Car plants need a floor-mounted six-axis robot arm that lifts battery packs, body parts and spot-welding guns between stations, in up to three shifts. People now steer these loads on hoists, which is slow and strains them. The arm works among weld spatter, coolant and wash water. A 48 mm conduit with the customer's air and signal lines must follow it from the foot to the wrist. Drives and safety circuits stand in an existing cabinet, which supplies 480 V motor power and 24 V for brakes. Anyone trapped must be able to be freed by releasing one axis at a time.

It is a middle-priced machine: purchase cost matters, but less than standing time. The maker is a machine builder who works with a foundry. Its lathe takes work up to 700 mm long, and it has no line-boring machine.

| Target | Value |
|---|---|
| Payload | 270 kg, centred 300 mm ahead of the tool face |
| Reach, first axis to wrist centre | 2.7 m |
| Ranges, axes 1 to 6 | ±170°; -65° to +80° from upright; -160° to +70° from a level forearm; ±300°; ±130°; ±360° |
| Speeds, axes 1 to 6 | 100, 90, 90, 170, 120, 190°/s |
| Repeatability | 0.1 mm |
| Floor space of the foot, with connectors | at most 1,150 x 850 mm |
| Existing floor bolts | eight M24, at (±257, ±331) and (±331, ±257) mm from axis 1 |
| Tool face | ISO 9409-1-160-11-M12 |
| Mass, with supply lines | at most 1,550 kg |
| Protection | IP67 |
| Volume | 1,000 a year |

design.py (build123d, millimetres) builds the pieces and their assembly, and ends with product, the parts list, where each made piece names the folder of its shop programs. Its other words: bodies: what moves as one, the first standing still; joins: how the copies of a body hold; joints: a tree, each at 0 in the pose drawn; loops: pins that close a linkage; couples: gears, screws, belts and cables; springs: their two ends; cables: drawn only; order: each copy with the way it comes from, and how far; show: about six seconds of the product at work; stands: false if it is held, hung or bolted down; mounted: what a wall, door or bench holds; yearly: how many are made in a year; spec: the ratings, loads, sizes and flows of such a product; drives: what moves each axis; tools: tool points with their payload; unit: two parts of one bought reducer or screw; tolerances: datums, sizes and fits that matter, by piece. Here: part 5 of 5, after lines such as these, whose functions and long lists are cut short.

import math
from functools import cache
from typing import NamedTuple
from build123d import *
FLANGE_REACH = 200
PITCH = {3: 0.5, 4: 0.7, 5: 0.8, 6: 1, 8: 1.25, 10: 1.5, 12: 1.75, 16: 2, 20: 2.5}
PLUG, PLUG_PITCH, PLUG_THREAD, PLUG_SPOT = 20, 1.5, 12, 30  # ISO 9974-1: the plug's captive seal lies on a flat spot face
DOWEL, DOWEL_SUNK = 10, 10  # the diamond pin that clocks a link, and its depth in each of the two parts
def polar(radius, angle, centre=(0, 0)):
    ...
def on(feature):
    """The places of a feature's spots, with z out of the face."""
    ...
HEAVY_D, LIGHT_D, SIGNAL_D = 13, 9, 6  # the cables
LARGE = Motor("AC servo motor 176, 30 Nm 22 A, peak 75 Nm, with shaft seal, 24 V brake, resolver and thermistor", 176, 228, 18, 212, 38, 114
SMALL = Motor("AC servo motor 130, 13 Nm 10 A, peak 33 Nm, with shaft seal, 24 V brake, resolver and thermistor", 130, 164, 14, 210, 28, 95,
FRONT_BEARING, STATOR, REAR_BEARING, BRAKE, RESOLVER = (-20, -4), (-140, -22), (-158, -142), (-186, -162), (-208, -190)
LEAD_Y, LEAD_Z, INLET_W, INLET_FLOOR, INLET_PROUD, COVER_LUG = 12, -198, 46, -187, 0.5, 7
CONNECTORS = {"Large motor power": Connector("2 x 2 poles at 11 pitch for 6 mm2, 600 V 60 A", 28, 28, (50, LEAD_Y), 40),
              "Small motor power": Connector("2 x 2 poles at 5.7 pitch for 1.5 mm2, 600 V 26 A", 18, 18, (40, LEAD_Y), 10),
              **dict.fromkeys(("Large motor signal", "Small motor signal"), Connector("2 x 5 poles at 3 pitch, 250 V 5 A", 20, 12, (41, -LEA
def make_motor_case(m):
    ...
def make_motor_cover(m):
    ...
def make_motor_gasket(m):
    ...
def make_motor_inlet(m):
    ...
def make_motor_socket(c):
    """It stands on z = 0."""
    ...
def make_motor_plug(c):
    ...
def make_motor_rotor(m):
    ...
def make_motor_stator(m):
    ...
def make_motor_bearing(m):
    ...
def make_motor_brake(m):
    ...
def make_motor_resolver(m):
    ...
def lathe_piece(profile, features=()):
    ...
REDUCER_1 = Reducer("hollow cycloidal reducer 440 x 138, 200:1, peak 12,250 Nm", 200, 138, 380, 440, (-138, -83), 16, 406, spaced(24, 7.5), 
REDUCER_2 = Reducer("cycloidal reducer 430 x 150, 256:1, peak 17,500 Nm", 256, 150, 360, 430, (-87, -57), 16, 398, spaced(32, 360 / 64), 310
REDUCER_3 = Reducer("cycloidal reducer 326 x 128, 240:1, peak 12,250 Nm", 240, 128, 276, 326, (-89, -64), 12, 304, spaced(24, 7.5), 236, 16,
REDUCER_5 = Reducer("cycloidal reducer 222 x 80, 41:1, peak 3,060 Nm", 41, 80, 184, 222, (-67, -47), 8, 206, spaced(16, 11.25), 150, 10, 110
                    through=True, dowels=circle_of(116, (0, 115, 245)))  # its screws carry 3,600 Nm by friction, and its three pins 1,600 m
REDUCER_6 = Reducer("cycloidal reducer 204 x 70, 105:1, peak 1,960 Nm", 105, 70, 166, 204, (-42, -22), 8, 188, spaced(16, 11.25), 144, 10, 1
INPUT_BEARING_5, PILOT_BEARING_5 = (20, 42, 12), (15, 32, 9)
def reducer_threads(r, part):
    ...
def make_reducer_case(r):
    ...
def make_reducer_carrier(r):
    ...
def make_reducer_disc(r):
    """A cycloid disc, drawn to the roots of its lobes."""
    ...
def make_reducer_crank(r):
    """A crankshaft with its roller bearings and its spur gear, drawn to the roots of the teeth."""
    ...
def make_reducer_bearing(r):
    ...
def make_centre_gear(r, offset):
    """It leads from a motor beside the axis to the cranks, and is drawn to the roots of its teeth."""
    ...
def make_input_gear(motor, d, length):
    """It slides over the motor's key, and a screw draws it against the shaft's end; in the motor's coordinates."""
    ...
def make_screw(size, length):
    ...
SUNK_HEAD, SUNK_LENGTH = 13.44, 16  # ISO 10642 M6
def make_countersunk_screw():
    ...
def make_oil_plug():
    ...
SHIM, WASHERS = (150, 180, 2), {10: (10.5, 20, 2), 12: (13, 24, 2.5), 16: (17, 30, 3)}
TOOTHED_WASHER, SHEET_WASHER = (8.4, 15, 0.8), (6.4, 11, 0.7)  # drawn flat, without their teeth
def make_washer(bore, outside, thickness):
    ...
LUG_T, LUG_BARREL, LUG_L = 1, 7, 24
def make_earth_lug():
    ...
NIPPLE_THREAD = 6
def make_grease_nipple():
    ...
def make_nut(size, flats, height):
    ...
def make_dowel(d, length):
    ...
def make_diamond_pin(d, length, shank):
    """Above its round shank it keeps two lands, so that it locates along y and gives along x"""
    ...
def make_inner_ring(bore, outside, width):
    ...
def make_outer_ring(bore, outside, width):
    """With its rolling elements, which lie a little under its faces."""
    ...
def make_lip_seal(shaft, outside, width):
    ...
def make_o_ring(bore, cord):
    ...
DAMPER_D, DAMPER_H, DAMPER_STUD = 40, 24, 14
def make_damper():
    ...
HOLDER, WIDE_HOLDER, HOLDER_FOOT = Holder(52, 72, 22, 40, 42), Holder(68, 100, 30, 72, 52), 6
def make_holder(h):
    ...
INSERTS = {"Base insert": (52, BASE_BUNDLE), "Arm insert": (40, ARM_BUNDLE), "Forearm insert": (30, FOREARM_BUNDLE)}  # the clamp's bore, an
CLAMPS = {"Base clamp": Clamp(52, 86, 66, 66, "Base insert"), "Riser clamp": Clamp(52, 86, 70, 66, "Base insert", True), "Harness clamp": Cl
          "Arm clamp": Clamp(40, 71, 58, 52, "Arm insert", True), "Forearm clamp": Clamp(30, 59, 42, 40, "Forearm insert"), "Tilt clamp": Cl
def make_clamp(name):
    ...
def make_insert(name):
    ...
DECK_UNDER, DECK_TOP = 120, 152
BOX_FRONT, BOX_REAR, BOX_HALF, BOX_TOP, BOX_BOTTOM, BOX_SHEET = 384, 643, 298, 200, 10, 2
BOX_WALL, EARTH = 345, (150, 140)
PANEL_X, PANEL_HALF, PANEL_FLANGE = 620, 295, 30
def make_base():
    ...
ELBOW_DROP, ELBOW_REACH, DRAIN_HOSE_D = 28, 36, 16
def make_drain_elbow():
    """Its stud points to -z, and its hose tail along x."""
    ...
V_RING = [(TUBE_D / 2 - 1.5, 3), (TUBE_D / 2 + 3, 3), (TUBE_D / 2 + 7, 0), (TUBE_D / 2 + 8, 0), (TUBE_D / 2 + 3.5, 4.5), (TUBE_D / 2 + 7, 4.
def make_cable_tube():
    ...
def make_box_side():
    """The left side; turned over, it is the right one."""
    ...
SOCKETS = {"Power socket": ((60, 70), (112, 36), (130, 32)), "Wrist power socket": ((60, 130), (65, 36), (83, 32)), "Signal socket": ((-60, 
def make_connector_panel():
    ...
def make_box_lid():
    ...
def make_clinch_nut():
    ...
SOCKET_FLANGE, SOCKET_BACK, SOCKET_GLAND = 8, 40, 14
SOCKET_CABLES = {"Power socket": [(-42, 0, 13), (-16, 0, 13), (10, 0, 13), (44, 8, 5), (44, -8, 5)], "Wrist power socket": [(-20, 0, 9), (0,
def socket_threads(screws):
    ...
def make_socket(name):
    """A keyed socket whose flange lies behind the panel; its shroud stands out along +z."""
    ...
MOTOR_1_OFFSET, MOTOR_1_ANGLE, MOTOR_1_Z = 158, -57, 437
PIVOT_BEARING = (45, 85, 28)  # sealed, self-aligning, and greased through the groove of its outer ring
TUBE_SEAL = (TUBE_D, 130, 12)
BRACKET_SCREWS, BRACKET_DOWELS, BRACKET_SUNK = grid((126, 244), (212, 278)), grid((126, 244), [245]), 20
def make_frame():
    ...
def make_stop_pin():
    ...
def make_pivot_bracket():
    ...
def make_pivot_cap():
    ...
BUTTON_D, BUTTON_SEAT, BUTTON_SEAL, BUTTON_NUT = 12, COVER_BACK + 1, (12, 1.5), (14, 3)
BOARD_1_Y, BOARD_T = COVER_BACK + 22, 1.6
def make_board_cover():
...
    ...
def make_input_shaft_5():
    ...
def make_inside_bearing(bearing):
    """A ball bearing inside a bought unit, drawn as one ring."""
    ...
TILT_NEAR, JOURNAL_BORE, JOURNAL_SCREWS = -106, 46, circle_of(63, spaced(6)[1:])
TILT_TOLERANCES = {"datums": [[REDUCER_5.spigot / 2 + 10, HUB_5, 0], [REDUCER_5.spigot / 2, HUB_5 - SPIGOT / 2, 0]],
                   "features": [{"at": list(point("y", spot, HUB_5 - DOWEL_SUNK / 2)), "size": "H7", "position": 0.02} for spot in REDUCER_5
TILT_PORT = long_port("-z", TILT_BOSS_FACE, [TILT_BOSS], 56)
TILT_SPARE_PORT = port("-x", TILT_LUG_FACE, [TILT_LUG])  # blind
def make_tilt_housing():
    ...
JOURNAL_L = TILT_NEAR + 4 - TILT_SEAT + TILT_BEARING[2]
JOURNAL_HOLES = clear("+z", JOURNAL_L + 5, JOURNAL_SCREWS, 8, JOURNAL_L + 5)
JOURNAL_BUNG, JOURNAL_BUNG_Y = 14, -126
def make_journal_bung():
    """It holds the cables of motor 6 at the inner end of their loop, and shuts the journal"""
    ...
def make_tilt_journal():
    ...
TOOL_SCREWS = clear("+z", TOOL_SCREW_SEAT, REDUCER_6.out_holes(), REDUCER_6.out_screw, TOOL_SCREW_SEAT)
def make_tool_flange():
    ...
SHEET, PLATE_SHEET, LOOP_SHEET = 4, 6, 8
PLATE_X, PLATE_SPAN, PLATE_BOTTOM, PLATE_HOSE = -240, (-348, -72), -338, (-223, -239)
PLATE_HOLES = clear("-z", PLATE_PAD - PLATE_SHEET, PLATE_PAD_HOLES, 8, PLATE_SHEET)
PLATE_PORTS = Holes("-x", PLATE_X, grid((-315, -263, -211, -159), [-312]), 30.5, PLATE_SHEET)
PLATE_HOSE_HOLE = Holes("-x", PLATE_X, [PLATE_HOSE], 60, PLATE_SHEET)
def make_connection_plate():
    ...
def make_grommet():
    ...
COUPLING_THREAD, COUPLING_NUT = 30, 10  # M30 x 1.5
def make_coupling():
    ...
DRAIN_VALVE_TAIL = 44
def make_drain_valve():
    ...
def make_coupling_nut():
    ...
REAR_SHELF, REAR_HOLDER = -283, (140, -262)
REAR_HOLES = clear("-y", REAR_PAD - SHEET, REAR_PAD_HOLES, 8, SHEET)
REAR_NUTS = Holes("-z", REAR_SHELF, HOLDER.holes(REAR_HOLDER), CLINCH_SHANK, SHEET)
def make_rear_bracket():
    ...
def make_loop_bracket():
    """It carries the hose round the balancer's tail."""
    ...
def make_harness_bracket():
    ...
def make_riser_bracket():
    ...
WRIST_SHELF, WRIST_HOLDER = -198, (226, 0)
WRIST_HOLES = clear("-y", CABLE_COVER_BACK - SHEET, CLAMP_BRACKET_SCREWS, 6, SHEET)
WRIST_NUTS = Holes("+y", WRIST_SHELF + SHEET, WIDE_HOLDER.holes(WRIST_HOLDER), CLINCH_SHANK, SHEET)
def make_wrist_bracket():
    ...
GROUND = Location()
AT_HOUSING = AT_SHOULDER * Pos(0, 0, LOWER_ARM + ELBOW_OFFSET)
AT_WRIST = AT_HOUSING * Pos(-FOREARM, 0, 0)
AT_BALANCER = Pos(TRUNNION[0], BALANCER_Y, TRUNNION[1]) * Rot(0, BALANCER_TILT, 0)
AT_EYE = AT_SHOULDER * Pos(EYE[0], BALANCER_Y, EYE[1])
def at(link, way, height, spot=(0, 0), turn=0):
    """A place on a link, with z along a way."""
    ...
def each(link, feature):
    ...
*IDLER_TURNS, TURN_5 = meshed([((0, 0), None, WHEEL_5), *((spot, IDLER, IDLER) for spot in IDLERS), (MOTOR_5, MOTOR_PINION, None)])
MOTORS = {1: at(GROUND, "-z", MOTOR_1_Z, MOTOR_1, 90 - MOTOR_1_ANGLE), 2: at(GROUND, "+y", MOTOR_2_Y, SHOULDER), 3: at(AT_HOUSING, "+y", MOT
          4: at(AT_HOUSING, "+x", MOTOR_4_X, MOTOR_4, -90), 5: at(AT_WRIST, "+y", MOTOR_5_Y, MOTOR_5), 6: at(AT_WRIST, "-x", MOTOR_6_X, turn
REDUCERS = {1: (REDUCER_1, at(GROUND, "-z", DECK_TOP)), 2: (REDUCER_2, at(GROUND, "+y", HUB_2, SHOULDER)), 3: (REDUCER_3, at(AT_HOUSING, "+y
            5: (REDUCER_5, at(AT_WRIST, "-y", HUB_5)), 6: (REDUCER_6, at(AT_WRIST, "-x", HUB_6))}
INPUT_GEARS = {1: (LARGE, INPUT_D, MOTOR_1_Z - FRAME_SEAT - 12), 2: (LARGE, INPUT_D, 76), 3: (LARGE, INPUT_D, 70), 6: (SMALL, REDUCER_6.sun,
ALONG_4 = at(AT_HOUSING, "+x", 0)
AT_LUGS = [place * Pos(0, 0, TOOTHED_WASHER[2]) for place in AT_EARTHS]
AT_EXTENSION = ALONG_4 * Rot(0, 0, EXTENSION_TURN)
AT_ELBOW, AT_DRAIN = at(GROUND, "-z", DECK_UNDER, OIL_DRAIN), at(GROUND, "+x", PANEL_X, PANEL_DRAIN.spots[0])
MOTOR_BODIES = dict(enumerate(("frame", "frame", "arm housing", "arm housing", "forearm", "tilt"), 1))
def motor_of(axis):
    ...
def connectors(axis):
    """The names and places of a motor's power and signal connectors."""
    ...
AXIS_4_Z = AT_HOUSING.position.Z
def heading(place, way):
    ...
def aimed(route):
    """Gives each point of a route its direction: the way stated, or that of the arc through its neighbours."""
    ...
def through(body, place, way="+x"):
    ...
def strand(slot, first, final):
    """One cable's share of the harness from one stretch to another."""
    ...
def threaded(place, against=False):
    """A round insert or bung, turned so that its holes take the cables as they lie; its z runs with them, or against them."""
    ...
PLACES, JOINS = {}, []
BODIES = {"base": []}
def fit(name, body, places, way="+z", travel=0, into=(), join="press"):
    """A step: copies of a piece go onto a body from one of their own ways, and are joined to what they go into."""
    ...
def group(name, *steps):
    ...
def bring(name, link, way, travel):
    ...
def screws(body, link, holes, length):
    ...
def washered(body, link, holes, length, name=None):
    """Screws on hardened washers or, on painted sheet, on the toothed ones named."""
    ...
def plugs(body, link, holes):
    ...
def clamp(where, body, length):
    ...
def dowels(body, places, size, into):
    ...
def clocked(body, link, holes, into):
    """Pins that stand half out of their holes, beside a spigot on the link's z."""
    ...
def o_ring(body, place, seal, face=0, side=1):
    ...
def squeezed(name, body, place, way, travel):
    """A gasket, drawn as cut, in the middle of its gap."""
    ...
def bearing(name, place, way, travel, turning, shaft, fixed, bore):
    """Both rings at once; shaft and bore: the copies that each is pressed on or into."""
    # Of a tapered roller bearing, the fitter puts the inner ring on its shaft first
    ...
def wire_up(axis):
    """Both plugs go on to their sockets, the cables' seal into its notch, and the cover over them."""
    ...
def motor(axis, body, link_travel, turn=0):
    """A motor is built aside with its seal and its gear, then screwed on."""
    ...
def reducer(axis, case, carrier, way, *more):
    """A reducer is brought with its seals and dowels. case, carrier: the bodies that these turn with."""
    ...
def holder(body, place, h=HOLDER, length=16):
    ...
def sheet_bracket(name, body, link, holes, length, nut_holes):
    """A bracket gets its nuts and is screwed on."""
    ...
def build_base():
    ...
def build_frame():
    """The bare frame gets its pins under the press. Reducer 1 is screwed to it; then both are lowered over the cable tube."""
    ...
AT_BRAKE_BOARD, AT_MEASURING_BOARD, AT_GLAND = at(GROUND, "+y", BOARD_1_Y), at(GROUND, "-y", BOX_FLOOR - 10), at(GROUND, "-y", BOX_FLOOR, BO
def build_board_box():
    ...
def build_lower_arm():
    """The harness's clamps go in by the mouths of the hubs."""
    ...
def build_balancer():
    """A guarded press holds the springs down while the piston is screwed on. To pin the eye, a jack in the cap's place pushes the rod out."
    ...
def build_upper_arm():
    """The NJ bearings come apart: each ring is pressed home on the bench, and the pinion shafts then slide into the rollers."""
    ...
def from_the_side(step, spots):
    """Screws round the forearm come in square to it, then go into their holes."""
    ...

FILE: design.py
def build_wrist():
    on_5 = lambda y, spot=(0, 0), turn=0: at(AT_WRIST, "+y", y, spot, turn)
    flange, journal, idlers, geared = REDUCERS[6][1], at(AT_WRIST, "-y", TILT_NEAR + 4), [], []
    for k, (spot, turn) in enumerate(zip(IDLERS, IDLER_TURNS), 1):
        body = f"idler {k}"
        idlers += [group(body, fit("Idler", body, on_5(0, spot, turn)), bearing("Idler bearing", on_5(IDLER.start, spot), "+z", 30, "forearm", [], body, [f"Idler-{k}"]),
                         fit("Circlip", body, on_5(IDLER_SHOULDER, spot), "+z", 10, [f"Idler-{k}"], "snap"))]
        geared += [bring(body, on_5(0), "+z", 40), fit("Idler axle", "forearm", on_5(0, spot), "+z", 50), fit("Screw M10x45", "forearm", on_5(AXLE_SEAT, spot), "+z", 65)]
    return [group("tilt", fit("Tilt housing", "tilt", AT_WRIST), plugs("tilt", AT_WRIST, TILT_PORT[0]), plugs("tilt", AT_WRIST, TILT_SPARE_PORT), *reducer(6, "tilt", "flange", "+z"), screws("tilt", flange, REDUCER_6.flange_holes, 35),
                  *motor(6, "tilt", 210), fit("Tool flange", "flange", flange, "+z", 20), screws("flange", flange, TOOL_SCREWS, 35)),
            *idlers,
            group("journal", fit("Tilt journal", "tilt", journal), bearing("Tilt bearing", at(AT_WRIST, "-y", TILT_SEAT), "-z", JOURNAL_L, "tilt", ["Tilt journal-1"], "forearm", ["Wrist fork-1"])),
            group("wrist", fit("Wrist fork", "forearm", AT_WRIST), *(plugs("forearm", AT_WRIST, holes) for holes in FORK_PLUGS),
                  dowels("forearm", [place * Pos(0, 0, -2 * DOWEL_SUNK - 0.5) for place in each(AT_WRIST, FORK_STOPPERS)], f"{SMALL_DOWEL}x{2 * DOWEL_SUNK}", "Wrist fork-1"),
                  bring("tilt", GROUND, "-x", 340),
                  *reducer(5, "forearm", "tilt", "-z", fit("Reducer 5 input shaft", "input 5", on_5(0)), fit("Reducer 5 input bearing", "tilt", on_5(INPUT_BEARING_Y)), fit("Reducer 5 pilot bearing", "tilt", on_5(PILOT_BEARING_Y))),
                  screws("forearm", REDUCERS[5][1], REDUCER_5.flange_holes, 35), screws("tilt", REDUCERS[5][1], REDUCER_5.carrier_holes, 70),
                  bring("journal", journal, "+z", 55), screws("tilt", journal, JOURNAL_HOLES, 55),
                  fit("Wheel 5", "input 5", on_5(0), "+z", 30, ["Reducer 5 input shaft-1"]), *geared, *motor(5, "forearm", 350, TURN_5),
                  squeezed("Cheek gasket", "forearm", at(AT_WRIST, "-y", CHEEK_COVER_FACE), "-z", 30), fit("Cheek cover", "forearm", AT_WRIST, "+y", 30), screws("forearm", AT_WRIST, CHEEK_COVER_SCREWS, 20),
                  o_ring("forearm", at(AT_WRIST, "+x", FORK_REAR), (WRIST_SPIGOT - 1, 3))),
            clocked("forearm", AT_EXTENSION, EXTENSION_DOWELS[1], "Arm extension-1"), bring("wrist", GROUND, "-x", 30),
            *(step for steps in washered("forearm", AT_EXTENSION, EXTENSION_WRIST_HOLES, 45) for step in from_the_side(steps, WRIST_SCREWS)),
            # The wrist's cables are laid through the open cheek, and come out that way before the wrist is taken off.
            *wire_up(5), *wire_up(6),
            fit("Journal bung", "tilt", threaded(at(AT_WRIST, "-y", JOURNAL_BUNG_Y), against=True), "+z", 55, ["Tilt journal-1"]), *clamp("channel", "forearm", 40),
            squeezed("Cable gasket", "forearm", at(AT_WRIST, "-y", CABLE_CHEEK_OUT), "+z", 30), fit("Cable cover", "forearm", AT_WRIST, "-y", 30), screws("forearm", AT_WRIST, CABLE_COVER_HOLES[0], 30)]


def build_dress_pack():
    ports = each(AT_HOUSING, PLATE_PORTS)
    return [*holder("arm housing", at(AT_HOUSING, "+z", TOP_PAD, TOP_HOLDER, TOP_HOLDER_TURN)),
            group("plate", fit("Connection plate", "arm housing", AT_HOUSING), fit("Grommet", "arm housing", each(AT_HOUSING, PLATE_HOSE_HOLE), "+z", 15, ["Connection plate-1"], "snap"), fit("Coupling", "arm housing", ports, "+z", 65),
                  fit("Coupling nut", "arm housing", [place * Pos(0, 0, -PLATE_SHEET - COUPLING_NUT) for place in ports], "-z", 60)),
            bring("plate", GROUND, "-z", 30), screws("arm housing", AT_HOUSING, PLATE_HOLES, 16),
            *sheet_bracket("Rear bracket", "arm housing", AT_HOUSING, REAR_HOLES, 16, REAR_NUTS), *holder("arm housing", at(AT_HOUSING, "+z", REAR_SHELF + SHEET, REAR_HOLDER)),
            *holder("forearm", at(AT_EXTENSION, "-x", EXTENSION_PAD.floor, FOREARM_HOLDER, 90), WIDE_HOLDER),
            *sheet_bracket("Wrist bracket", "forearm", AT_WRIST, WRIST_HOLES, 50, WRIST_NUTS), *holder("forearm", at(AT_WRIST, "-y", WRIST_SHELF, WRIST_HOLDER), WIDE_HOLDER)]


ORDER = [*build_base(), *build_frame(), *build_board_box(), *build_lower_arm(), *build_balancer(), *build_upper_arm(), *build_wrist(), *build_dress_pack()]


def placed(name, piece):
    return [place * piece for place in PLACES[name]]


# ---------------------------------------------------------------- cables
HOSE_D, SLEEVE_D = 48, 64
HOSE = "#4a4a4a rubber"


def cable(d, *route, finish=HOSE):
    return {"d": d, "finish": finish, "through": [[body, [round(c, 1) for c in spot], [round(c, 3) for c in way]] for body, spot, way in aimed(route)]}


def backward(route):
    return [(body, spot, -way) for body, spot, way in aimed(route)[::-1]]


def holder_eye(k, h=HOLDER):
    return PLACES["Hose holder" if h is HOLDER else "Wide hose holder"][k] * Pos(0, 0, h.height)


def terminal(axis, side):
    """The power cable (side 1) or the signal cable (-1), through a motor's seal to its plug."""
    c = CONNECTORS[connectors(axis)[side < 0][0]]
    return [through(MOTOR_BODIES[axis], MOTORS[axis] * Pos(x, side * LEAD_Y, LEAD_Z), "-x") for x in (motor_of(axis)[0].side / 2 + 4, c.spot[0] + c.length / 2)]


# From the harness to each motor: the points of its power cable, and those of its signal cable
LEADS = {1: ([(48, 8, 602), (16, -66, 724), (-76, -140, 734), (-66, -196, 672)], [(38, 28, 590), (34, -68, 704), (-66, -168, 720), (-66, -228, 664)]),
         2: ([(60, 30, 600), (40, -58, 742), (-122, -230, 764)], [(50, 44, 614), (44, -58, 764), (-122, -230, 788)]),
         3: ([(-570, -30, 1938), (-530, -118, 1931)], [(-586, -30, 1924), (-536, -120, 1914)]), 4: ([(-488, -262, 2000)], [(-500, -282, 2006)]), 5: ([], []),
         6: ([(-1488, -86, 2122), (-1452, -101, 2128)], [(-1494, -80, 2130), (-1442, -96, 2114)])}


def to_motor(axis, side):
    return [*((MOTOR_BODIES[axis], spot) for spot in LEADS[axis][side < 0]), *terminal(axis, side)]


def from_socket(name, k=None):
    """Out of one of the glands of a socket's hood."""
    (y, z), (u, v, _) = SOCKETS[name][0], (0, 0, 0) if k is None else SOCKET_CABLES[name][k]
    return "base", (PANEL_X - BOX_SHEET - SOCKET_BACK - SOCKET_GLAND * (k is not None), y + u, z + v), "-x"


def from_board(board_place, spot, hole):
    """From a socket on a board, out through one hole of the gland."""
    start, gland = board_place * Pos(*spot, BOARD_T), AT_GLAND * Pos(GLAND_HOLES[hole])
    middle = (start.position + gland.position) / 2
    bow = [("frame", middle - Vector(0, min((start.position - middle).length, 45) + 6, 0))] if board_place is AT_MEASURING_BOARD else []
    return [through("frame", start, "+z"), *bow, through("frame", gland * Pos(0, 0, 4), "-z"), through("frame", gland * Pos(0, 0, -GLAND_DEPTH - 10), "-z")]


def power_cable(axis):
    slot, final = {1: (0, "base"), 2: (1, "base"), 3: (7, "arm"), 4: (2, "nose"), 5: (3, "forearm"), 6: (4, "journal")}[axis]
    return cable(HEAVY_D if axis < 4 else LIGHT_D, from_socket("Power socket" if axis < 4 else "Wrist power socket", (axis - 1) % 3), *strand(slot, "base", final), *to_motor(axis, 1))


def signal_cable(axis):
    start = from_board(AT_MEASURING_BOARD, RESOLVER_SOCKETS[axis - 1], axis + 1)
    if axis < 3:
        return cable(SIGNAL_D, *start, ("frame", (-124, 22, 492 + 8 * axis)), ("frame", (-46, 42, 534 + 8 * axis)), *to_motor(axis, -1))
    slot, final = {3: (0, "arm"), 4: (1, "nose"), 5: (5, "forearm"), 6: (6, "journal")}[axis]
    return cable(SIGNAL_D, *start, ("frame", (-150 + 6 * axis, 30, 474)), ("frame", (-52, 125, 436 + 6 * axis)), *strand(slot, "arm", final), *to_motor(axis, -1))


def link_cable(slot, board_place, spot):
    inside = backward(from_board(board_place, spot, slot - 5))
    return cable(SIGNAL_D, from_socket("Signal socket", slot - 5), *strand(slot, "base", "base"), ("frame", (-52, 26 + 4 * slot, 466 + 6 * slot)), ("frame", (-126, 16, 446 + 6 * slot)), *inside)


def lug(k, body, way="-x"):
    return through(body, AT_LUGS[k] * Pos(LUG_L, 0, LUG_BARREL / 2), way)


def earth_lead(*route):
    return cable(LUG_BARREL - 2, *route, finish="#8fb31d plastic")


FOREARM_HOSE = [("forearm", (-590, -12, AXIS_4_Z + 10), "-x"), ("forearm", (-733, -95, AXIS_4_Z + 2), (-1, -0.9, 0)), through("forearm", holder_eye(0, WIDE_HOLDER)),
                ("forearm", (-1075, -218, AXIS_4_Z + 16)), through("forearm", holder_eye(1, WIDE_HOLDER), "-x"), ("forearm", (-1482, -270, AXIS_4_Z + 4), "-x")]
# Behind the lower arm the hose sags past the hub, which leaves it slack over the whole range of axis 2.
DRESS_HOSE = [from_socket("User socket"), ("base", (126, -18, 30), "-x"), ("base", (-18, -18, 174), "+z"), ("frame", (-18, -18, 360), "+z"), ("frame", (-17, -23, 440), "+z"), ("frame", (14, -4, 700)), ("frame", (80, -6, 808)), ("frame", (250, 22, 800)),
              ("frame", (591, 84, 802)), ("frame", (711, 245, 768)), through("frame", holder_eye(2)), ("frame", (671, 510, 750)), ("frame", (480, 550, 734)), ("frame", (200, 534, 700)),
              ("frame", (-90, 525, 640)), ("lower arm", (-325, 510, 740)), through("lower arm", holder_eye(0), "-x"), through("lower arm", holder_eye(1), "-x"), ("lower arm", (-280, 465, 1850)), ("lower arm", (-335, 385, 2075)),
              ("arm housing", (-412, 228, 2306)), through("arm housing", holder_eye(3), "-x"), ("arm housing", (-568, -70, 2318)), ("arm housing", (-602, -174, 2250)), ("arm housing", (-640, -209, 2146)),
              ("arm housing", (-700, -214, 2010)), ("arm housing", (-712, -220, 1912)), through("arm housing", at(AT_HOUSING, "+x", PLATE_X - 16, PLATE_HOSE), "+z"), through("arm housing", holder_eye(4)),
              ("arm housing", (-90, -280, 1950)), ("arm housing", (-32, -282, 2110)), ("arm housing", (-18, -226, 2240)), ("arm housing", (0, -110, 2250)), ("arm housing", (-10, -28, 2172)),
              ("arm housing", (-112, -12, AXIS_4_Z + 10), "-x"), FOREARM_HOSE[0]]

# The controller stands in a cabinet of its own. Its rails, and the cables that carry them:
#   Six drive outputs, 3 x 0 to 480 V, each in one cable with earth and screen to the power plug under its motor's cover:
#     motors 1 to 3 (22 A, peak 55 A) from the power socket (70 A contacts) in 4 x 6 mm2; motors 4 to 6 (10 A, peak 25 A) from the wrist power socket (40 A contacts) in 4 x 1.5 mm2.
#   24 V 3 A for the brakes, cut by the controller's contactors together with the drives at any stop, and as much, never cut, for the release buttons: signal socket, brake cable, brake board.
#   There each coil is clamped at 33 V, so that its brake closes at once. The six brake lines (0.5 A each) cross to the measuring board in a ribbon.
#   24 V 0.2 A and RS-485 for the measuring board: signal socket, bus cable. Without them its lithium cell takes over through a transistor and a diode in series, pulses the resolvers and goes on counting their turns.
#   Each motor's signal cable carries the three pairs of its resolver and the pairs of its brake and its thermistor from one socket of the measuring board to the signal plug.
#   Protective earth: 6 mm2 from the power socket to a lug on the base, and to one on the panel; each motor's earth core bonds the link that it is screwed to, and a lead from the frame bonds the lower arm.
#   The user's lines run in the dress hose from the user socket to the wrist.
CABLES = [*(power_cable(axis) for axis in MOTORS), *(signal_cable(axis) for axis in MOTORS),
          link_cable(5, AT_BRAKE_BOARD, BRAKE_SUPPLY), link_cable(6, AT_MEASURING_BOARD, BUS_SOCKET),
          cable(4, through("frame", AT_BRAKE_BOARD * Pos(*BRAKE_LINK, BOARD_T), "+z"), through("frame", AT_MEASURING_BOARD * Pos(*MEASURING_LINK, BOARD_T), "-z")),
          earth_lead(from_socket("Power socket", 4), ("base", (420, EARTH[0] - 6, 76)), lug(0, "base")), earth_lead(from_socket("Power socket", 3), ("base", (540, 130, 92)), ("base", (585, 168, 112)), lug(1, "base")),
          earth_lead(lug(2, "frame", "+x"), ("frame", (-215, 260, 410)), ("frame", (-255, 345, 505)), ("frame", (-360, 435, 720)), ("lower arm", (-392, 446, 920)), lug(3, "lower arm")),
          cable(DRAIN_HOSE_D, through("base", AT_ELBOW * Pos(ELBOW_REACH, 0, ELBOW_DROP)), ("base", (200, 84, 78)), ("base", (400, 90, 48)), through("base", AT_DRAIN * Pos(0, 0, -DRAIN_VALVE_TAIL), "+z")),
          cable(HOSE_D, *DRESS_HOSE), cable(SLEEVE_D, *FOREARM_HOSE)]

if __name__ == "__main__":
    assembly = Compound(children=[
        *placed("Base", make_base()),  # Base
        *placed("Cable tube", make_cable_tube()),  # Cable tube
        *placed("Reducer 1 centre gear", make_centre_gear(REDUCER_1, MOTOR_1_OFFSET)),  # Reducer 1 centre gear
        *placed("Reducer 1 case", make_reducer_case(REDUCER_1)),  # Reducer 1 case
        *placed("Reducer 1 bearing", make_reducer_bearing(REDUCER_1)),  # Reducer 1 bearing
        *placed("Reducer 1 carrier", make_reducer_carrier(REDUCER_1)),  # Reducer 1 carrier
        *placed("Reducer 1 disc", make_reducer_disc(REDUCER_1)),  # Reducer 1 disc
        *placed("Reducer 1 crank", make_reducer_crank(REDUCER_1)),  # Reducer 1 crank
        *placed("Oil plug", make_oil_plug()),  # Oil plug
        *placed("Drain elbow", make_drain_elbow()),  # Drain elbow
        *placed("Drain valve", make_drain_valve()),  # Drain valve
        *placed("V-ring", lathe_piece(V_RING)),  # V-ring
        *placed("Sheet washer", make_washer(*SHEET_WASHER)),  # Sheet washer
        *placed("Grease nipple", make_grease_nipple()),  # Grease nipple
        *placed("Toothed washer", make_washer(*TOOTHED_WASHER)),  # Toothed washer
        *placed("Earth lug", make_earth_lug()),  # Earth lug
        *placed("Box side", make_box_side()),  # Box side
        *placed("Clinch nut", make_clinch_nut()),  # Clinch nut
        *placed("Connector panel", make_connector_panel()),  # Connector panel
        *placed("Power socket", make_socket("Power socket")),  # Power socket
        *placed("Wrist power socket", make_socket("Wrist power socket")),  # Wrist power socket
        *placed("Signal socket", make_socket("Signal socket")),  # Signal socket
        *placed("User socket", make_socket("User socket")),  # User socket
        *placed("Nut M8", make_nut(8, 13, 6.8)),  # Nut M8
        *placed("Box lid", make_box_lid()),  # Box lid
        *placed("Frame", make_frame()),  # Frame
        *placed("Stop pin", make_stop_pin()),  # Stop pin
        *placed("Tube seal", make_lip_seal(*TUBE_SEAL)),  # Tube seal
        *placed("Large motor case", make_motor_case(LARGE)),  # Large motor case
        *placed("Large motor stator", make_motor_stator(LARGE)),  # Large motor stator
        *placed("Large motor brake", make_motor_brake(LARGE)),  # Large motor brake
        *placed("Large motor resolver", make_motor_resolver(LARGE)),  # Large motor resolver
        *placed("Large motor cover", make_motor_cover(LARGE)),  # Large motor cover
        *placed("Large motor bearing", make_motor_bearing(LARGE)),  # Large motor bearing
        *placed("Large motor shaft seal", make_lip_seal(*LARGE.shaft_seal)),  # Large motor shaft seal
        *placed("Large motor rotor", make_motor_rotor(LARGE)),  # Large motor rotor
        *placed("Large motor gasket", make_motor_gasket(LARGE)),  # Large motor gasket
        *placed("Large motor cable seal", make_motor_inlet(LARGE)),  # Large motor cable seal
        *placed("Large motor power socket", make_motor_socket(CONNECTORS["Large motor power"])),  # Large motor power socket
        *placed("Large motor power plug", make_motor_plug(CONNECTORS["Large motor power"])),  # Large motor power plug
        *placed("Large motor signal socket", make_motor_socket(CONNECTORS["Large motor signal"])),  # Large motor signal socket
        *placed("Large motor signal plug", make_motor_plug(CONNECTORS["Large motor signal"])),  # Large motor signal plug
        *placed("Reducer 1 input gear", make_input_gear(*INPUT_GEARS[1])),  # Reducer 1 input gear
        *placed("Reducer 2 case", make_reducer_case(REDUCER_2)),  # Reducer 2 case
        *placed("Reducer 2 bearing", make_reducer_bearing(REDUCER_2)),  # Reducer 2 bearing
        *placed("Reducer 2 carrier", make_reducer_carrier(REDUCER_2)),  # Reducer 2 carrier
        *placed("Reducer 2 disc", make_reducer_disc(REDUCER_2)),  # Reducer 2 disc
        *placed("Reducer 2 crank", make_reducer_crank(REDUCER_2)),  # Reducer 2 crank
        *placed("Reducer 2 input gear", make_input_gear(*INPUT_GEARS[2])),  # Reducer 2 input gear
        *placed("Pivot bracket", make_pivot_bracket()),  # Pivot bracket
        *placed("Harness bracket", make_harness_bracket()),  # Harness bracket
        *placed("Hose holder", make_holder(HOLDER)),  # Hose holder
        *placed("Base clamp", make_clamp("Base clamp")),  # Base clamp
        *placed("Riser bracket", make_riser_bracket()),  # Riser bracket
        *placed("Riser clamp", make_clamp("Riser clamp")),  # Riser clamp
        *placed("Base insert", make_insert("Base insert")),  # Base insert
        *placed("Arm insert", make_insert("Arm insert")),  # Arm insert
        *placed("Forearm insert", make_insert("Forearm insert")),  # Forearm insert
        *placed("Harness clamp", make_clamp("Harness clamp")),  # Harness clamp
        *placed("Arm clamp", make_clamp("Arm clamp")),  # Arm clamp
        *placed("Forearm clamp", make_clamp("Forearm clamp")),  # Forearm clamp
        *placed("Tilt clamp", make_clamp("Tilt clamp")),  # Tilt clamp
        *placed("Forearm bung", make_forearm_bung()),  # Forearm bung
        *placed("Journal bung", make_journal_bung()),  # Journal bung
        *placed("Cable gland", make_gland()),  # Cable gland
        *placed("Measuring board", make_measuring_board()),  # Measuring board
        *placed("Board cover", make_board_cover()),  # Board cover
        *placed("Vent", make_vent()),  # Vent
        *placed("Brake board", make_brake_board()),  # Brake board
        *placed("Brake button", make_button()),  # Brake button
        *placed("Button nut", make_nut(BUTTON_D, *BUTTON_NUT)),  # Button nut
        *placed("Board gasket", make_board_gasket()),  # Board gasket
        *placed("Lower arm", make_lower_arm()),  # Lower arm
        *placed("Damper", make_damper()),  # Damper
        *placed("Rod guide", make_rod_guide()),  # Rod guide
        *placed("Bush", make_bush()),  # Bush
        *placed("Wiper", make_lip_seal(*WIPER)),  # Wiper
        *placed("Rod", make_rod()),  # Rod
        *placed("Rod end", make_rod_end()),  # Rod end
        *placed("Rod end ball", make_rod_end_ball()),  # Rod end ball
        *placed("Balancer housing", make_balancer_housing()),  # Balancer housing
        *placed("Spring seat", make_spring_seat()),  # Spring seat
        *placed("Outer spring", make_outer_spring()),  # Outer spring
        *placed("Inner spring", make_inner_spring()),  # Inner spring
        *placed("Piston", make_piston()),  # Piston
        *placed("Balancer cover", make_balancer_cover()),  # Balancer cover
        *placed("Balancer cap", make_balancer_cap()),  # Balancer cap
        *placed("Balancer gasket", make_balancer_gasket()),  # Balancer gasket
        *placed("Cap gasket", make_cap_gasket()),  # Cap gasket
        *placed("Pivot pin", make_pivot_pin()),  # Pivot pin
        *placed("Pivot bearing inner ring", make_inner_ring(*PIVOT_BEARING)),  # Pivot bearing inner ring
        *placed("Pivot bearing outer ring", make_outer_ring(*PIVOT_BEARING)),  # Pivot bearing outer ring
        *placed("Pivot cap", make_pivot_cap()),  # Pivot cap
        *placed("Eye spacer", make_eye_spacer()),  # Eye spacer
        *placed("Eye pin", make_eye_pin()),  # Eye pin
        *placed("Loop bracket", make_loop_bracket()),  # Loop bracket
        *placed("Pinion shaft A", make_pinion_shaft_a()),  # Pinion shaft A
        *placed("Key A", make_key(SEAT_A, WHEEL_A)),  # Key A
        *placed("Wheel A", make_wheel_a()),  # Wheel A
        *placed("Bearing A inner ring", make_inner_ring(*BEARING_A)),  # Bearing A inner ring
        *placed("Bearing A outer ring", make_outer_ring(*BEARING_A)),  # Bearing A outer ring
        *placed("Pinion shaft B", make_pinion_shaft_b()),  # Pinion shaft B
        *placed("Key B", make_key(SEAT_B, WHEEL_B)),  # Key B
        *placed("Wheel B", make_wheel_b()),  # Wheel B
        *placed("Bearing B inner ring", make_inner_ring(*BEARING_B)),  # Bearing B inner ring
        *placed("Bearing B outer ring", make_outer_ring(*BEARING_B)),  # Bearing B outer ring
        *placed("Wheel 4", make_wheel_4()),  # Wheel 4
        *placed("Cable sleeve", make_cable_sleeve()),  # Cable sleeve
        *placed("Gear cover", make_gear_cover()),  # Gear cover
        *placed("Arm housing", make_arm_housing()),  # Arm housing
        *placed("Reducer 3 case", make_reducer_case(REDUCER_3)),  # Reducer 3 case
        *placed("Reducer 3 bearing", make_reducer_bearing(REDUCER_3)),  # Reducer 3 bearing
        *placed("Reducer 3 carrier", make_reducer_carrier(REDUCER_3)),  # Reducer 3 carrier
        *placed("Reducer 3 disc", make_reducer_disc(REDUCER_3)),  # Reducer 3 disc
        *placed("Reducer 3 crank", make_reducer_crank(REDUCER_3)),  # Reducer 3 crank
        *placed("Reducer 3 input gear", make_input_gear(*INPUT_GEARS[3])),  # Reducer 3 input gear
        *placed("Front bearing inner ring", make_inner_ring(*FRONT_BEARING_4)),  # Front bearing inner ring
        *placed("Front bearing outer ring", make_outer_ring(*FRONT_BEARING_4)),  # Front bearing outer ring
        *placed("Forearm seal", make_lip_seal(*FRONT_SEAL_4)),  # Forearm seal
        *placed("Forearm shaft", make_forearm_shaft()),  # Forearm shaft
        *placed("Rear bearing inner ring", make_inner_ring(*REAR_BEARING_4)),  # Rear bearing inner ring
        *placed("Rear bearing outer ring", make_outer_ring(*REAR_BEARING_4)),  # Rear bearing outer ring
        *placed("Shim", make_washer(*SHIM)),  # Shim
        *placed("Small motor case", make_motor_case(SMALL)),  # Small motor case
        *placed("Small motor stator", make_motor_stator(SMALL)),  # Small motor stator
        *placed("Small motor brake", make_motor_brake(SMALL)),  # Small motor brake
        *placed("Small motor resolver", make_motor_resolver(SMALL)),  # Small motor resolver
        *placed("Small motor cover", make_motor_cover(SMALL)),  # Small motor cover
        *placed("Small motor bearing", make_motor_bearing(SMALL)),  # Small motor bearing
        *placed("Small motor shaft seal", make_lip_seal(*SMALL.shaft_seal)),  # Small motor shaft seal
        *placed("Small motor rotor", make_motor_rotor(SMALL)),  # Small motor rotor
        *placed("Small motor gasket", make_motor_gasket(SMALL)),  # Small motor gasket
        *placed("Small motor cable seal", make_motor_inlet(SMALL)),  # Small motor cable seal
        *placed("Small motor power socket", make_motor_socket(CONNECTORS["Small motor power"])),  # Small motor power socket
        *placed("Small motor power plug", make_motor_plug(CONNECTORS["Small motor power"])),  # Small motor power plug
        *placed("Small motor signal socket", make_motor_socket(CONNECTORS["Small motor signal"])),  # Small motor signal socket
        *placed("Small motor signal plug", make_motor_plug(CONNECTORS["Small motor signal"])),  # Small motor signal plug
        *placed("Motor pinion", make_motor_pinion()),  # Motor pinion
        *placed("End washer", make_end_washer()),  # End washer
        *placed("Countersunk screw", make_countersunk_screw()),  # Countersunk screw
        *placed("Casing seal", make_casing_seal()),  # Casing seal
        *placed("Arm extension", make_arm_extension()),  # Arm extension
        *placed("Idler", make_idler()),  # Idler
        *placed("Idler bearing inner ring", make_inner_ring(*IDLER_BEARING)),  # Idler bearing inner ring
        *placed("Idler bearing outer ring", make_outer_ring(*IDLER_BEARING)),  # Idler bearing outer ring
        *placed("Circlip", make_circlip()),  # Circlip
        *placed("Idler axle", make_idler_axle()),  # Idler axle
        *placed("Tilt housing", make_tilt_housing()),  # Tilt housing
        *placed("Reducer 6 case", make_reducer_case(REDUCER_6)),  # Reducer 6 case
        *placed("Reducer 6 bearing", make_reducer_bearing(REDUCER_6)),  # Reducer 6 bearing
        *placed("Reducer 6 carrier", make_reducer_carrier(REDUCER_6)),  # Reducer 6 carrier
        *placed("Reducer 6 disc", make_reducer_disc(REDUCER_6)),  # Reducer 6 disc
        *placed("Reducer 6 crank", make_reducer_crank(REDUCER_6)),  # Reducer 6 crank

        *placed("Reducer 6 input gear", make_input_gear(*INPUT_GEARS[6])),  # Reducer 6 input gear
        *placed("Tool flange", make_tool_flange()),  # Tool flange
        *placed("Wrist fork", make_wrist_fork()),  # Wrist fork
        *placed("Reducer 5 input shaft", make_input_shaft_5()),  # Reducer 5 input shaft
        *placed("Reducer 5 pilot bearing", make_inside_bearing(PILOT_BEARING_5)),  # Reducer 5 pilot bearing
        *placed("Reducer 5 input bearing", make_inside_bearing(INPUT_BEARING_5)),  # Reducer 5 input bearing
        *placed("Reducer 5 case", make_reducer_case(REDUCER_5)),  # Reducer 5 case
        *placed("Reducer 5 bearing", make_reducer_bearing(REDUCER_5)),  # Reducer 5 bearing
        *placed("Reducer 5 carrier", make_reducer_carrier(REDUCER_5)),  # Reducer 5 carrier
        *placed("Reducer 5 disc", make_reducer_disc(REDUCER_5)),  # Reducer 5 disc
        *placed("Reducer 5 crank", make_reducer_crank(REDUCER_5)),  # Reducer 5 crank
        *placed("Washer 10", make_washer(*WASHERS[10])),  # Washer 10
        *placed("Washer 12", make_washer(*WASHERS[12])),  # Washer 12
        *placed("Washer 16", make_washer(*WASHERS[16])),  # Washer 16
        *placed("Wide washer 16", make_washer(*PIN_WASHER)),  # Wide washer 16
        *placed("Tilt bearing inner ring", make_inner_ring(*TILT_BEARING)),  # Tilt bearing inner ring
        *placed("Tilt bearing outer ring", make_outer_ring(*TILT_BEARING)),  # Tilt bearing outer ring
        *placed("Tilt journal", make_tilt_journal()),  # Tilt journal
        *placed("Wheel 5", make_wheel_5()),  # Wheel 5
        *placed("Cheek gasket", make_cheek_gasket()),  # Cheek gasket
        *placed("Cheek cover", make_cheek_cover()),  # Cheek cover
        *placed("Cable gasket", make_cable_gasket()),  # Cable gasket
        *placed("Cable cover", make_cable_cover()),  # Cable cover
        *placed("Connection plate", make_connection_plate()),  # Connection plate
        *placed("Grommet", make_grommet()),  # Grommet
        *placed("Coupling", make_coupling()),  # Coupling
        *placed("Coupling nut", make_coupling_nut()),  # Coupling nut
        *placed("Rear bracket", make_rear_bracket()),  # Rear bracket
        *placed("Wide hose holder", make_holder(WIDE_HOLDER)),  # Wide hose holder
        *placed("Wrist bracket", make_wrist_bracket()),  # Wrist bracket
        *placed("Dowel 8x20", make_dowel(8, 20)),  # Dowel 8x20
        *placed("Dowel 10x30", make_dowel(10, 30)),  # Dowel 10x30
        *placed("Dowel 16x40", make_dowel(16, 40)),  # Dowel 16x40
        *placed("Diamond pin 8x20", make_diamond_pin(8, 20, DOWEL_SUNK)),  # Diamond pin 8x20
        *placed("Diamond pin 10x20", make_diamond_pin(10, 20, DOWEL_SUNK)),  # Diamond pin 10x20
        *placed("Diamond pin 10x30", make_diamond_pin(10, 30, CASING_SUNK)),  # Diamond pin 10x30
        *placed("Diamond pin 16x40", make_diamond_pin(16, 40, BRACKET_SUNK)),  # Diamond pin 16x40
        *placed("O-ring 12x1.5", make_o_ring(12, 1.5)),  # O-ring 12x1.5
        *placed("O-ring 80x3", make_o_ring(80, 3)),  # O-ring 80x3
        *placed("O-ring 93x3", make_o_ring(93, 3)),  # O-ring 93x3
        *placed("O-ring 103x3", make_o_ring(103, 3)),  # O-ring 103x3
        *placed("O-ring 109x3", make_o_ring(109, 3)),  # O-ring 109x3
        *placed("O-ring 122x3", make_o_ring(122, 3)),  # O-ring 122x3
        *placed("O-ring 136x2", make_o_ring(136, 2)),  # O-ring 136x2
        *placed("O-ring 168x2", make_o_ring(168, 2)),  # O-ring 168x2
        *placed("O-ring 186x2", make_o_ring(186, 2)),  # O-ring 186x2
        *placed("O-ring 189x3", make_o_ring(189, 3)),  # O-ring 189x3
        *placed("O-ring 220x3", make_o_ring(220, 3)),  # O-ring 220x3
        *placed("O-ring 278x2.5", make_o_ring(278, 2.5)),  # O-ring 278x2.5
        *placed("O-ring 362x2.5", make_o_ring(362, 2.5)),  # O-ring 362x2.5
        *placed("O-ring 374x3", make_o_ring(374, 3)),  # O-ring 374x3
        *placed("Screw M3x8", make_screw(3, 8)),  # Screw M3x8
        *placed("Screw M4x10", make_screw(4, 10)),  # Screw M4x10
        *placed("Screw M4x16", make_screw(4, 16)),  # Screw M4x16
        *placed("Screw M5x20", make_screw(5, 20)),  # Screw M5x20
        *placed("Screw M5x65", make_screw(5, 65)),  # Screw M5x65
        *placed("Screw M6x12", make_screw(6, 12)),  # Screw M6x12
        *placed("Screw M6x16", make_screw(6, 16)),  # Screw M6x16
        *placed("Screw M6x30", make_screw(6, 30)),  # Screw M6x30
        *placed("Screw M6x40", make_screw(6, 40)),  # Screw M6x40
        *placed("Screw M6x50", make_screw(6, 50)),  # Screw M6x50
        *placed("Screw M6x70", make_screw(6, 70)),  # Screw M6x70
        *placed("Screw M6x75", make_screw(6, 75)),  # Screw M6x75
        *placed("Screw M8x12", make_screw(8, 12)),  # Screw M8x12
        *placed("Screw M8x16", make_screw(8, 16)),  # Screw M8x16
        *placed("Screw M8x20", make_screw(8, 20)),  # Screw M8x20
        *placed("Screw M8x25", make_screw(8, 25)),  # Screw M8x25
        *placed("Screw M8x30", make_screw(8, 30)),  # Screw M8x30
        *placed("Screw M8x35", make_screw(8, 35)),  # Screw M8x35
        *placed("Screw M8x40", make_screw(8, 40)),  # Screw M8x40
        *placed("Screw M8x55", make_screw(8, 55)),  # Screw M8x55
        *placed("Screw M10x30", make_screw(10, 30)),  # Screw M10x30
        *placed("Screw M10x35", make_screw(10, 35)),  # Screw M10x35
        *placed("Screw M10x40", make_screw(10, 40)),  # Screw M10x40
        *placed("Screw M10x45", make_screw(10, 45)),  # Screw M10x45
        *placed("Screw M10x70", make_screw(10, 70)),  # Screw M10x70
        *placed("Screw M12x25", make_screw(12, 25)),  # Screw M12x25
        *placed("Screw M12x30", make_screw(12, 30)),  # Screw M12x30
        *placed("Screw M12x40", make_screw(12, 40)),  # Screw M12x40
        *placed("Screw M12x45", make_screw(12, 45)),  # Screw M12x45
        *placed("Screw M16x55", make_screw(16, 55)),  # Screw M16x55
        *placed("Screw M16x70", make_screw(16, 70)),  # Screw M16x70
        *placed("Screw M16x80", make_screw(16, 80)),  # Screw M16x80
        *placed("Screw M16x100", make_screw(16, 100)),  # Screw M16x100
        *placed("Screw M20x45", make_screw(20, 45)),  # Screw M20x45
    ])

# ---------------------------------------------------------------- what each piece is
IRON, ALLOY, STEEL, GEAR_STEEL, TOUGH_STEEL = "ductile iron", "aluminium A356", "steel C45", "case-hardening steel 16MnCr5", "alloy steel 42CrMo4"
SHEET_STEEL, BRACKET_STEEL = "mild steel S235", "structural steel S355"
WHITE, DARK = "#ececec paint", "black plastic"


def made(material, finish, *names):
    return {name: {"folder": name.lower().replace(" ", "_"), "material": material, "finish": finish} for name in names}


def bought(what, grams, finish="steel", material="steel", **more):
    return {"bought": what, "grams": round(grams, 1), "finish": finish, "material": material, **more}


def thread(male, d, start, end, pitch=None):
    return {"male": male, "d": d, "pitch": pitch or PITCH[d], "from": [0, 0, start], "to": [0, 0, end]}


def threads_of(*features):
    """The tapped holes among a piece's features."""
    return [{"male": False, "d": f.d, "pitch": f.pitch, "from": list(place.position), "to": list((place * Pos(0, 0, -f.depth)).position)} for f in features for place in on(f)]


def motor_pieces(size, m):
    shares = {"case": (0.3, WHITE), "stator": (0.36, "copper"), "rotor": (0.18, "steel"), "bearing": (0.015, "steel"), "brake": (0.1, "blackened steel"), "resolver": (0.01, "steel")}
    holes = {"rotor": {"threads": threads_of(m.end_hole)}, "case": {"threads": threads_of(m.lug_threads)}}
    return {**{f"{size} motor {part}": bought(m.name, share * m.grams, finish, **holes.get(part, {})) for part, (share, finish) in shares.items()},
            **{f"{name} socket": bought(m.name, CONNECTORS[name].grams / 2, DARK, "PA6-GF30 V0") for name in (f"{size} motor power", f"{size} motor signal")},
            f"{size} motor shaft seal": bought(m.name, 0.3 * m.shaft, "black rubber", "rubber FKM"),
            f"{size} motor cover": bought(f"rear cover, sold with the motor of frame {m.side}", 0.02 * m.grams, WHITE, "aluminium"),
            f"{size} motor gasket": bought(f"cover gasket, sold with the motor of frame {m.side}", 0.04 * m.side, "black rubber", "rubber NBR"),
            f"{size} motor cable seal": bought(f"slit slide-in cable seal IP67 for a notch of {INLET_W}, and cables of {m.lead} and {SIGNAL_D} mm", 18, "black rubber", "rubber NBR")}


def reducer_pieces(axis, r):
    shares = {"case": 0.29, "carrier": 0.42, "disc": 0.09, "crank": 0.014, "bearing": 0.031, "input shaft" if r.through else "input gear": 0.006}
    shares |= {"case": 0.39, "carrier": 0.3, "disc": 0.07, "centre gear": 0.07} if r.hollow else {"input shaft": 0.015, "input bearing": 0.004, "pilot bearing": 0.002} if r.through else {}
    holes = {part: {"threads": threads_of(*reducer_threads(r, part))} for part in ("case", "carrier") if reducer_threads(r, part)} | {"input shaft": {"threads": threads_of(INPUT_END_HOLE)}}
    return {f"Reducer {axis} {part}": bought(r.name, share * r.grams, WHITE if part == "case" else "steel", **holes.get(part, {})) for part, share in shares.items()}


def bearing_pieces(name, what, grams):
    return {f"{name} inner ring": bought(what, 0.35 * grams), f"{name} outer ring": bought(what, 0.65 * grams)}


def library_pieces(kind, standard):
    return {name: {"bought": f"{standard} {name.split()[1]}"} for name in PLACES if name.startswith(kind)}


ROD_END = "sealed maintenance-free rod end ISO 12240-4, steel on PTFE fabric, 35 x M36"
PLUG_MALE = thread(True, PLUG, 0, -PLUG_THREAD, PLUG_PITCH)
PIECES = {
    **made(IRON, WHITE, "Base", "Frame", "Pivot bracket", "Balancer housing", "Lower arm", "Arm housing", "Forearm shaft", "Tilt housing", "Rod guide"),
    **made(ALLOY, WHITE, "Board cover", "Gear cover", "Arm extension", "Wrist fork", "Cheek cover", "Cable cover"),
    **made(SHEET_STEEL, WHITE, "Box side", "Connector panel", "Box lid"),
    **made(BRACKET_STEEL, WHITE, "Balancer cover", "Harness bracket", "Loop bracket", "Connection plate", "Rear bracket", "Wrist bracket", "Riser bracket"),
    **made(TOUGH_STEEL, WHITE, "Stop pin"),
    **made(STEEL, WHITE, "Pivot cap", "Balancer cap"),
    **made(STEEL, "steel", "Piston", "Eye spacer", "Tilt journal", "Idler axle", "Spring seat"),
    **made(STEEL, "chrome", "Cable tube", "Cable sleeve"),
    **made(TOUGH_STEEL, "steel", "Pivot pin", "Eye pin"),
    **made(TOUGH_STEEL, "chrome", "Rod"),
    **made(TOUGH_STEEL, "#9a9a9a nickel", "Tool flange"),
    **made(GEAR_STEEL, "steel", "Motor pinion", "Wheel A", "Pinion shaft A", "Wheel B", "Pinion shaft B", "Wheel 4", "Idler", "Wheel 5"),
    **made("spring steel", "blackened steel", *SPRINGS),
    **made("rubber NBR", "black rubber", "Board gasket", "Balancer gasket", "Cap gasket", "Cheek gasket", "Cable gasket"),
    **made("FR4", "green", "Brake board", "Measuring board"),
    **made(STEEL, "blackened steel", "End washer"),
    **motor_pieces("Large", LARGE), **motor_pieces("Small", SMALL),
    **{name: piece for axis, (r, _) in REDUCERS.items() for name, piece in reducer_pieces(axis, r).items()},
    **bearing_pieces("Front bearing", "tapered roller bearing 32934, 170 x 230 x 38", 4400), **bearing_pieces("Rear bearing", "tapered roller bearing 32930, 150 x 210 x 38", 3900),
    **bearing_pieces("Bearing A", "cylindrical roller bearing NJ 204 C3, 20 x 47 x 14", 110), **bearing_pieces("Bearing B", "cylindrical roller bearing NJ 206 C3, 30 x 62 x 16", 200),
    **bearing_pieces("Idler bearing", "double-row ball bearing 3205, 25 x 52 x 20.6", 180), **bearing_pieces("Tilt bearing", "sealed ball bearing 6016, 80 x 125 x 22", 860),
    **bearing_pieces("Pivot bearing", "sealed spherical roller bearing BS2-2209-2RS, 45 x 85 x 28", 660),
    **library_pieces("Screw", "ISO4762"), **library_pieces("Dowel", "ISO2338"), **library_pieces("O-ring", "ORING"),
    **{f"Diamond pin {d}x{length}": bought(f"hardened and ground diamond locating pin {d} x {length}, shank s6, head f6", 0.005 * d**2 * length) for d, length in ((8, 20), (10, 20), (10, 30), (16, 40))},
    "Clinch nut": {"bought": "CLINCH M6"}, "Nut M8": {"bought": "ISO4032 M8"}, "Toothed washer": bought("toothed lock washer DIN 6798 A 8.4", 0.8), "Countersunk screw": {"bought": f"ISO10642 M6x{SUNK_LENGTH}"},
    "Shim": bought("shim ring DIN 988 150 x 180 x 2", 120), "Sheet washer": bought("toothed lock washer DIN 6798 A 6.4", 0.3), "Earth lug": bought("ring terminal DIN 46234 8-6", 3, "tin", "copper"),
    "Washer 16": bought("hardened washer ISO 7089 300 HV, 17 x 30 x 3", 11), "Wide washer 16": bought("hardened washer ISO 7093 300 HV, 17 x 50 x 3", 41),
    "Washer 10": bought("hardened washer ISO 7089 300 HV, 10.5 x 20 x 2", 4), "Washer 12": bought("hardened washer ISO 7089 300 HV, 13 x 24 x 2.5", 6),
    "Casing seal": bought("O-ring 475 x 2.5", 9, "black rubber", "rubber NBR"), "V-ring": bought("V-ring 110 A", 20, "black rubber", "rubber NBR"),
    "Grease nipple": bought("grease nipple DIN 71412 A M8", 5, "zinc steel", threads=[thread(True, 8, 0, -NIPPLE_THREAD)]),
    "Drain elbow": bought("banjo elbow for a port ISO 9974-1 M20 x 1.5, with captive face seals and crimped ferrule for a hose of 16", 150, "zinc steel", threads=[PLUG_MALE]),
    "Drain valve": bought("self-sealing bulkhead drain valve M30 x 1.5 with cap, and crimped ferrule for a hose of 16", 190, "nickel", "brass", threads=[thread(True, COUPLING_THREAD, 0, -16, 1.5)]),
    **{name: bought(f"block clamp DIN 3015 with a bore of {c.bore}", 0.04 * c.length * c.height, DARK, "PP", **({"threads": threads_of(c.threads)} if c.from_behind else {})) for name, c in CLAMPS.items()},
    **{name: bought(f"slit multi-cable insert for a clamp of {bore}, with a hole for each of {len(bundle.cables)} cables", 0.02 * bore**2, "black rubber", "rubber NBR") for name, (bore, bundle) in INSERTS.items()},
    "Forearm bung": bought("slit push-in cable seal for a hole of 104, two cables of 9 mm and two of 6", 230, "black rubber", "rubber NBR"),
    "Journal bung": bought("slit push-in cable seal for a hole of 46, one cable of 9 mm and one of 6", 26, "black rubber", "rubber NBR"),
    **{f"{name} plug": bought(f"keyed latching crimp plug with angled back, {c.name}", c.grams, DARK, "PA6-GF30 V0") for name, c in CONNECTORS.items()},
    "Grommet": bought("snap-in grommet for a hole of 60 in 6 mm plate", 12, "black rubber", "rubber EPDM"),
    "Circlip": bought("circlip for bores DIN 472 52 x 2", 8, "blackened steel", "spring steel"),
    "Key A": bought("parallel key DIN 6885 A 8 x 7 x 18", 7), "Key B": bought("parallel key DIN 6885 A 10 x 8 x 18", 10),
    "Tube seal": bought("lip seal with dust lip DIN 3760 AS 110 x 130 x 12", 90, "black rubber", "rubber FKM"), "Forearm seal": bought("lip seal with dust lip DIN 3760 AS 200 x 230 x 15", 290, "black rubber", "rubber FKM"),
    "Wiper": bought("rod wiper 50 x 62 x 7", 12, "black rubber", "rubber NBR"), "Bush": bought("sintered bronze bush 50 x 58 x 50", 230, "bronze", "sintered bronze"),
    "Rod end": bought(ROD_END, 1400, threads=[thread(True, ROD_THREAD, 46, EYE_SHANK, 3)]), "Rod end ball": bought(ROD_END, 140),
    "Oil plug": bought("screw plug ISO 9974-4 M20 x 1.5 with captive FKM face seal", 42, "blackened steel", threads=[PLUG_MALE]),
    "Damper": bought("polyurethane buffer 40 x 24 with M10 stud", 70, DARK, "TPU", threads=[thread(True, 10, 0, -DAMPER_STUD)]),
    "Hose holder": bought("hinged hose holder for conduit 48", 90, WHITE, "PA6-GF30"), "Wide hose holder": bought("hinged hose holder for conduit 64", 190, WHITE, "PA6-GF30"),
    "Coupling": bought("bulkhead coupling M30 x 1.5", 170, "nickel", "brass", threads=[thread(True, COUPLING_THREAD, 0, -24, 1.5)]),
    "Coupling nut": bought("lock nut M30 x 1.5", 35, "nickel", "brass", threads=[thread(False, COUPLING_THREAD, 0, COUPLING_NUT, 1.5)]),
    **{name: bought(what, grams, "#8c8f92 paint", "aluminium", threads=threads_of(socket_threads(SOCKETS[name][2]))) for name, what, grams in
       (("Power socket", "keyed modular connector IP67 size 24 B with sealed back hood, 10 poles and earth, 1000 V 70 A", 620),
        ("Wrist power socket", "keyed modular connector IP67 size 10 B with sealed back hood, 9 poles and earth, 690 V 40 A", 380),
        ("Signal socket", "keyed round connector IP67 with sealed back shell, 12 poles, 60 V 8 A", 70), ("User socket", "keyed round hybrid connector IP67 with sealed back shell, for the user's lines", 190))},
    "Brake button": bought("push button 12 mm IP67, 125 V 3 A, with guard collar and solder pins", 6, DARK, "PA6", threads=[thread(True, BUTTON_D, 0, -12, 0.75)]),
    "Button nut": bought("panel nut M12 x 0.75", 1, "nickel", "brass", threads=[thread(False, BUTTON_D, 0, BUTTON_NUT[1], 0.75)]), "Vent": bought("membrane vent M20 x 1.5 with O-ring, IP67", 7, DARK, "PA6", threads=[PLUG_MALE]),
    "Cable gland": bought("slit push-in cable seal for a hole of 44 and 8 cables of 6 mm", 28, "black rubber", "rubber NBR"),
}
PIECES["Rod"]["threads"] = [thread(False, ROD_THREAD, 0, ROD_THREAD_L, 3)]


# ---------------------------------------------------------------- axes and drives
def hinge(name, fixed, moves, place, way="+z", **more):
    return {"name": name, "type": "hinge", "on": fixed, "moves": moves, "at": list(place.position), "axis": heading(place, way), **more}


def rotor_hinge(axis, fixed):
    return hinge(f"rotor {axis}", fixed, f"rotor {axis}", MOTORS[axis] * Pos(0, 0, sum(STATOR) / 2))


def spur(follows, drive, gear, before, between):
    return {"follows": follows, "drive": drive, "ratio": -before.teeth / gear.teeth, "between": between}


def drive(axis, rated, peak, speed):
    size, k = ("Large", axis) if axis < 4 else ("Small", {4: 1, 6: 2, 5: 3}[axis])
    return {"joint": f"axis {axis}", "by": [f"{size} motor stator-{k}", f"{size} motor rotor-{k}"], "rated": rated, "peak": peak, "speed": speed, "brake": True}


def on_balancer(x):
    return list((AT_BALANCER * Pos(x, 0, 0)).position)


RANGE_2 = [-65, 80]
ROD_STROKE = math.ceil(math.dist(polar(CRANK, RANGE_2[1]), (BALANCER_SPAN, 0)) + EYE_X)

product = {
    "name": "Six-axis robot, 270 kg at 2.7 m",
    "yearly": 1000,
    "pieces": PIECES,
    "bodies": BODIES,
    "joins": JOINS,
    "joints": [
        hinge("axis 1", "base", "frame", Pos(0, 0, DECK_TOP + REDUCER_1.length / 2), range=[-170, 170]),
        hinge("axis 2", "frame", "lower arm", REDUCERS[2][1], "-z", range=RANGE_2),
        hinge("axis 3", "lower arm", "arm housing", REDUCERS[3][1], "-z", range=[-160, 70]),
        hinge("axis 4", "arm housing", "forearm", ALONG_4, range=[-300, 300]),
        hinge("axis 5", "forearm", "tilt", AT_WRIST, "+y", range=[-130, 130]),
        hinge("axis 6", "tilt", "flange", REDUCERS[6][1], range=[-360, 360]),
        *(rotor_hinge(axis, body) for axis, body in MOTOR_BODIES.items()),
        *(hinge(f"shaft {k}", "arm housing", f"shaft {k}", at(AT_HOUSING, "+x", CASING_RIM, spot)) for k, spot in (("A", SHAFT_A), ("B", SHAFT_B))),
        *(hinge(name, "forearm", name, at(AT_WRIST, "+y", GEAR_CHEEK_OUT, spot)) for name, spot in zip(("input 5", "idler 1", "idler 2"), [(0, 0), *IDLERS])),
        hinge("balancer", "frame", "balancer", AT_BALANCER, "+y"),
        {"name": "rod", "type": "slide", "on": "balancer", "moves": "rod", "at": on_balancer(NOSE_X), "axis": heading(AT_BALANCER, "-x"), "range": [0, ROD_STROKE]},
    ],
    "loops": [{"between": ["rod", "lower arm"], "at": list(AT_EYE.position), "axis": [0, 1, 0]}],
    "couples": [
        {"follows": "rotor 1", "drive": "axis 1", "ratio": REDUCER_1.ratio, "between": ["Reducer 1 input gear-1", "Reducer 1 centre gear-1"], "unit": True},
        *({"follows": f"rotor {axis}", "drive": f"axis {axis}", "ratio": sense * REDUCERS[axis][0].ratio, "between": [f"Reducer {axis} input gear-1", f"Reducer {axis} crank-1"], "unit": True}
          for axis, sense in ((2, -1), (3, 1), (6, 1))),
        spur("shaft B", "axis 4", PINION_B, WHEEL_4, ["Pinion shaft B-1", "Wheel 4-1"]),
        spur("shaft A", "shaft B", PINION_A, WHEEL_B, ["Pinion shaft A-1", "Wheel B-1"]),
        spur("rotor 4", "shaft A", MOTOR_PINION, WHEEL_A, ["Motor pinion-1", "Wheel A-1"]),
        {"follows": "input 5", "drive": "axis 5", "ratio": REDUCER_5.ratio, "between": ["Reducer 5 input shaft-1", "Reducer 5 crank-1"], "unit": True},
        spur("idler 1", "input 5", IDLER, WHEEL_5, ["Idler-1", "Wheel 5-1"]),
        spur("idler 2", "idler 1", IDLER, IDLER, ["Idler-2", "Idler-1"]),
        spur("rotor 5", "idler 2", MOTOR_PINION, IDLER, ["Motor pinion-2", "Idler-2"]),
    ],
    "springs": [{"copy": f"{name}-1", "from": ["balancer", on_balancer(SPRING_SEAT)], "to": ["rod", on_balancer(SPRING_SEAT + SPRING_FITTED[name])]} for name in SPRINGS],
    "drives": [drive(1, 5000, 12000, 100), drive(2, 6800, 16000, 90), drive(3, 6400, 12000, 90), drive(4, 1324, 3000, 170), drive(5, 1324, 3000, 120), drive(6, 720, 1800, 190)],
    "tools": [{"on": "Tool flange-1", "at": list((AT_WRIST * Pos(-FLANGE_REACH, 0, 0)).position), "payload_kg": 270}],
    "tolerances": {"Tilt housing": TILT_TOLERANCES},
    "cables": CABLES,
    "order": ORDER,
    "show": [
        {"move": {"axis 1": 35, "axis 2": 45, "axis 3": 10, "axis 5": -35}, "seconds": 1.2},
        {"move": {"axis 2": -15, "axis 3": -10, "axis 5": -80, "axis 6": 180}, "seconds": 1.3},
        {"move": {"axis 1": -100, "axis 2": 25, "axis 3": -35, "axis 4": 150, "axis 5": 60, "axis 6": -90}, "seconds": 2},
        {"move": {f"axis {axis}": 0 for axis in MOTORS}, "seconds": 1.5},
    ],
    "stands": False,
    "mounted": ["Base-1"],
    "spec": {"grams": 1_290_000, "ip": 67, "mates": [["Tool flange-1", "PCD 160"]]},
}
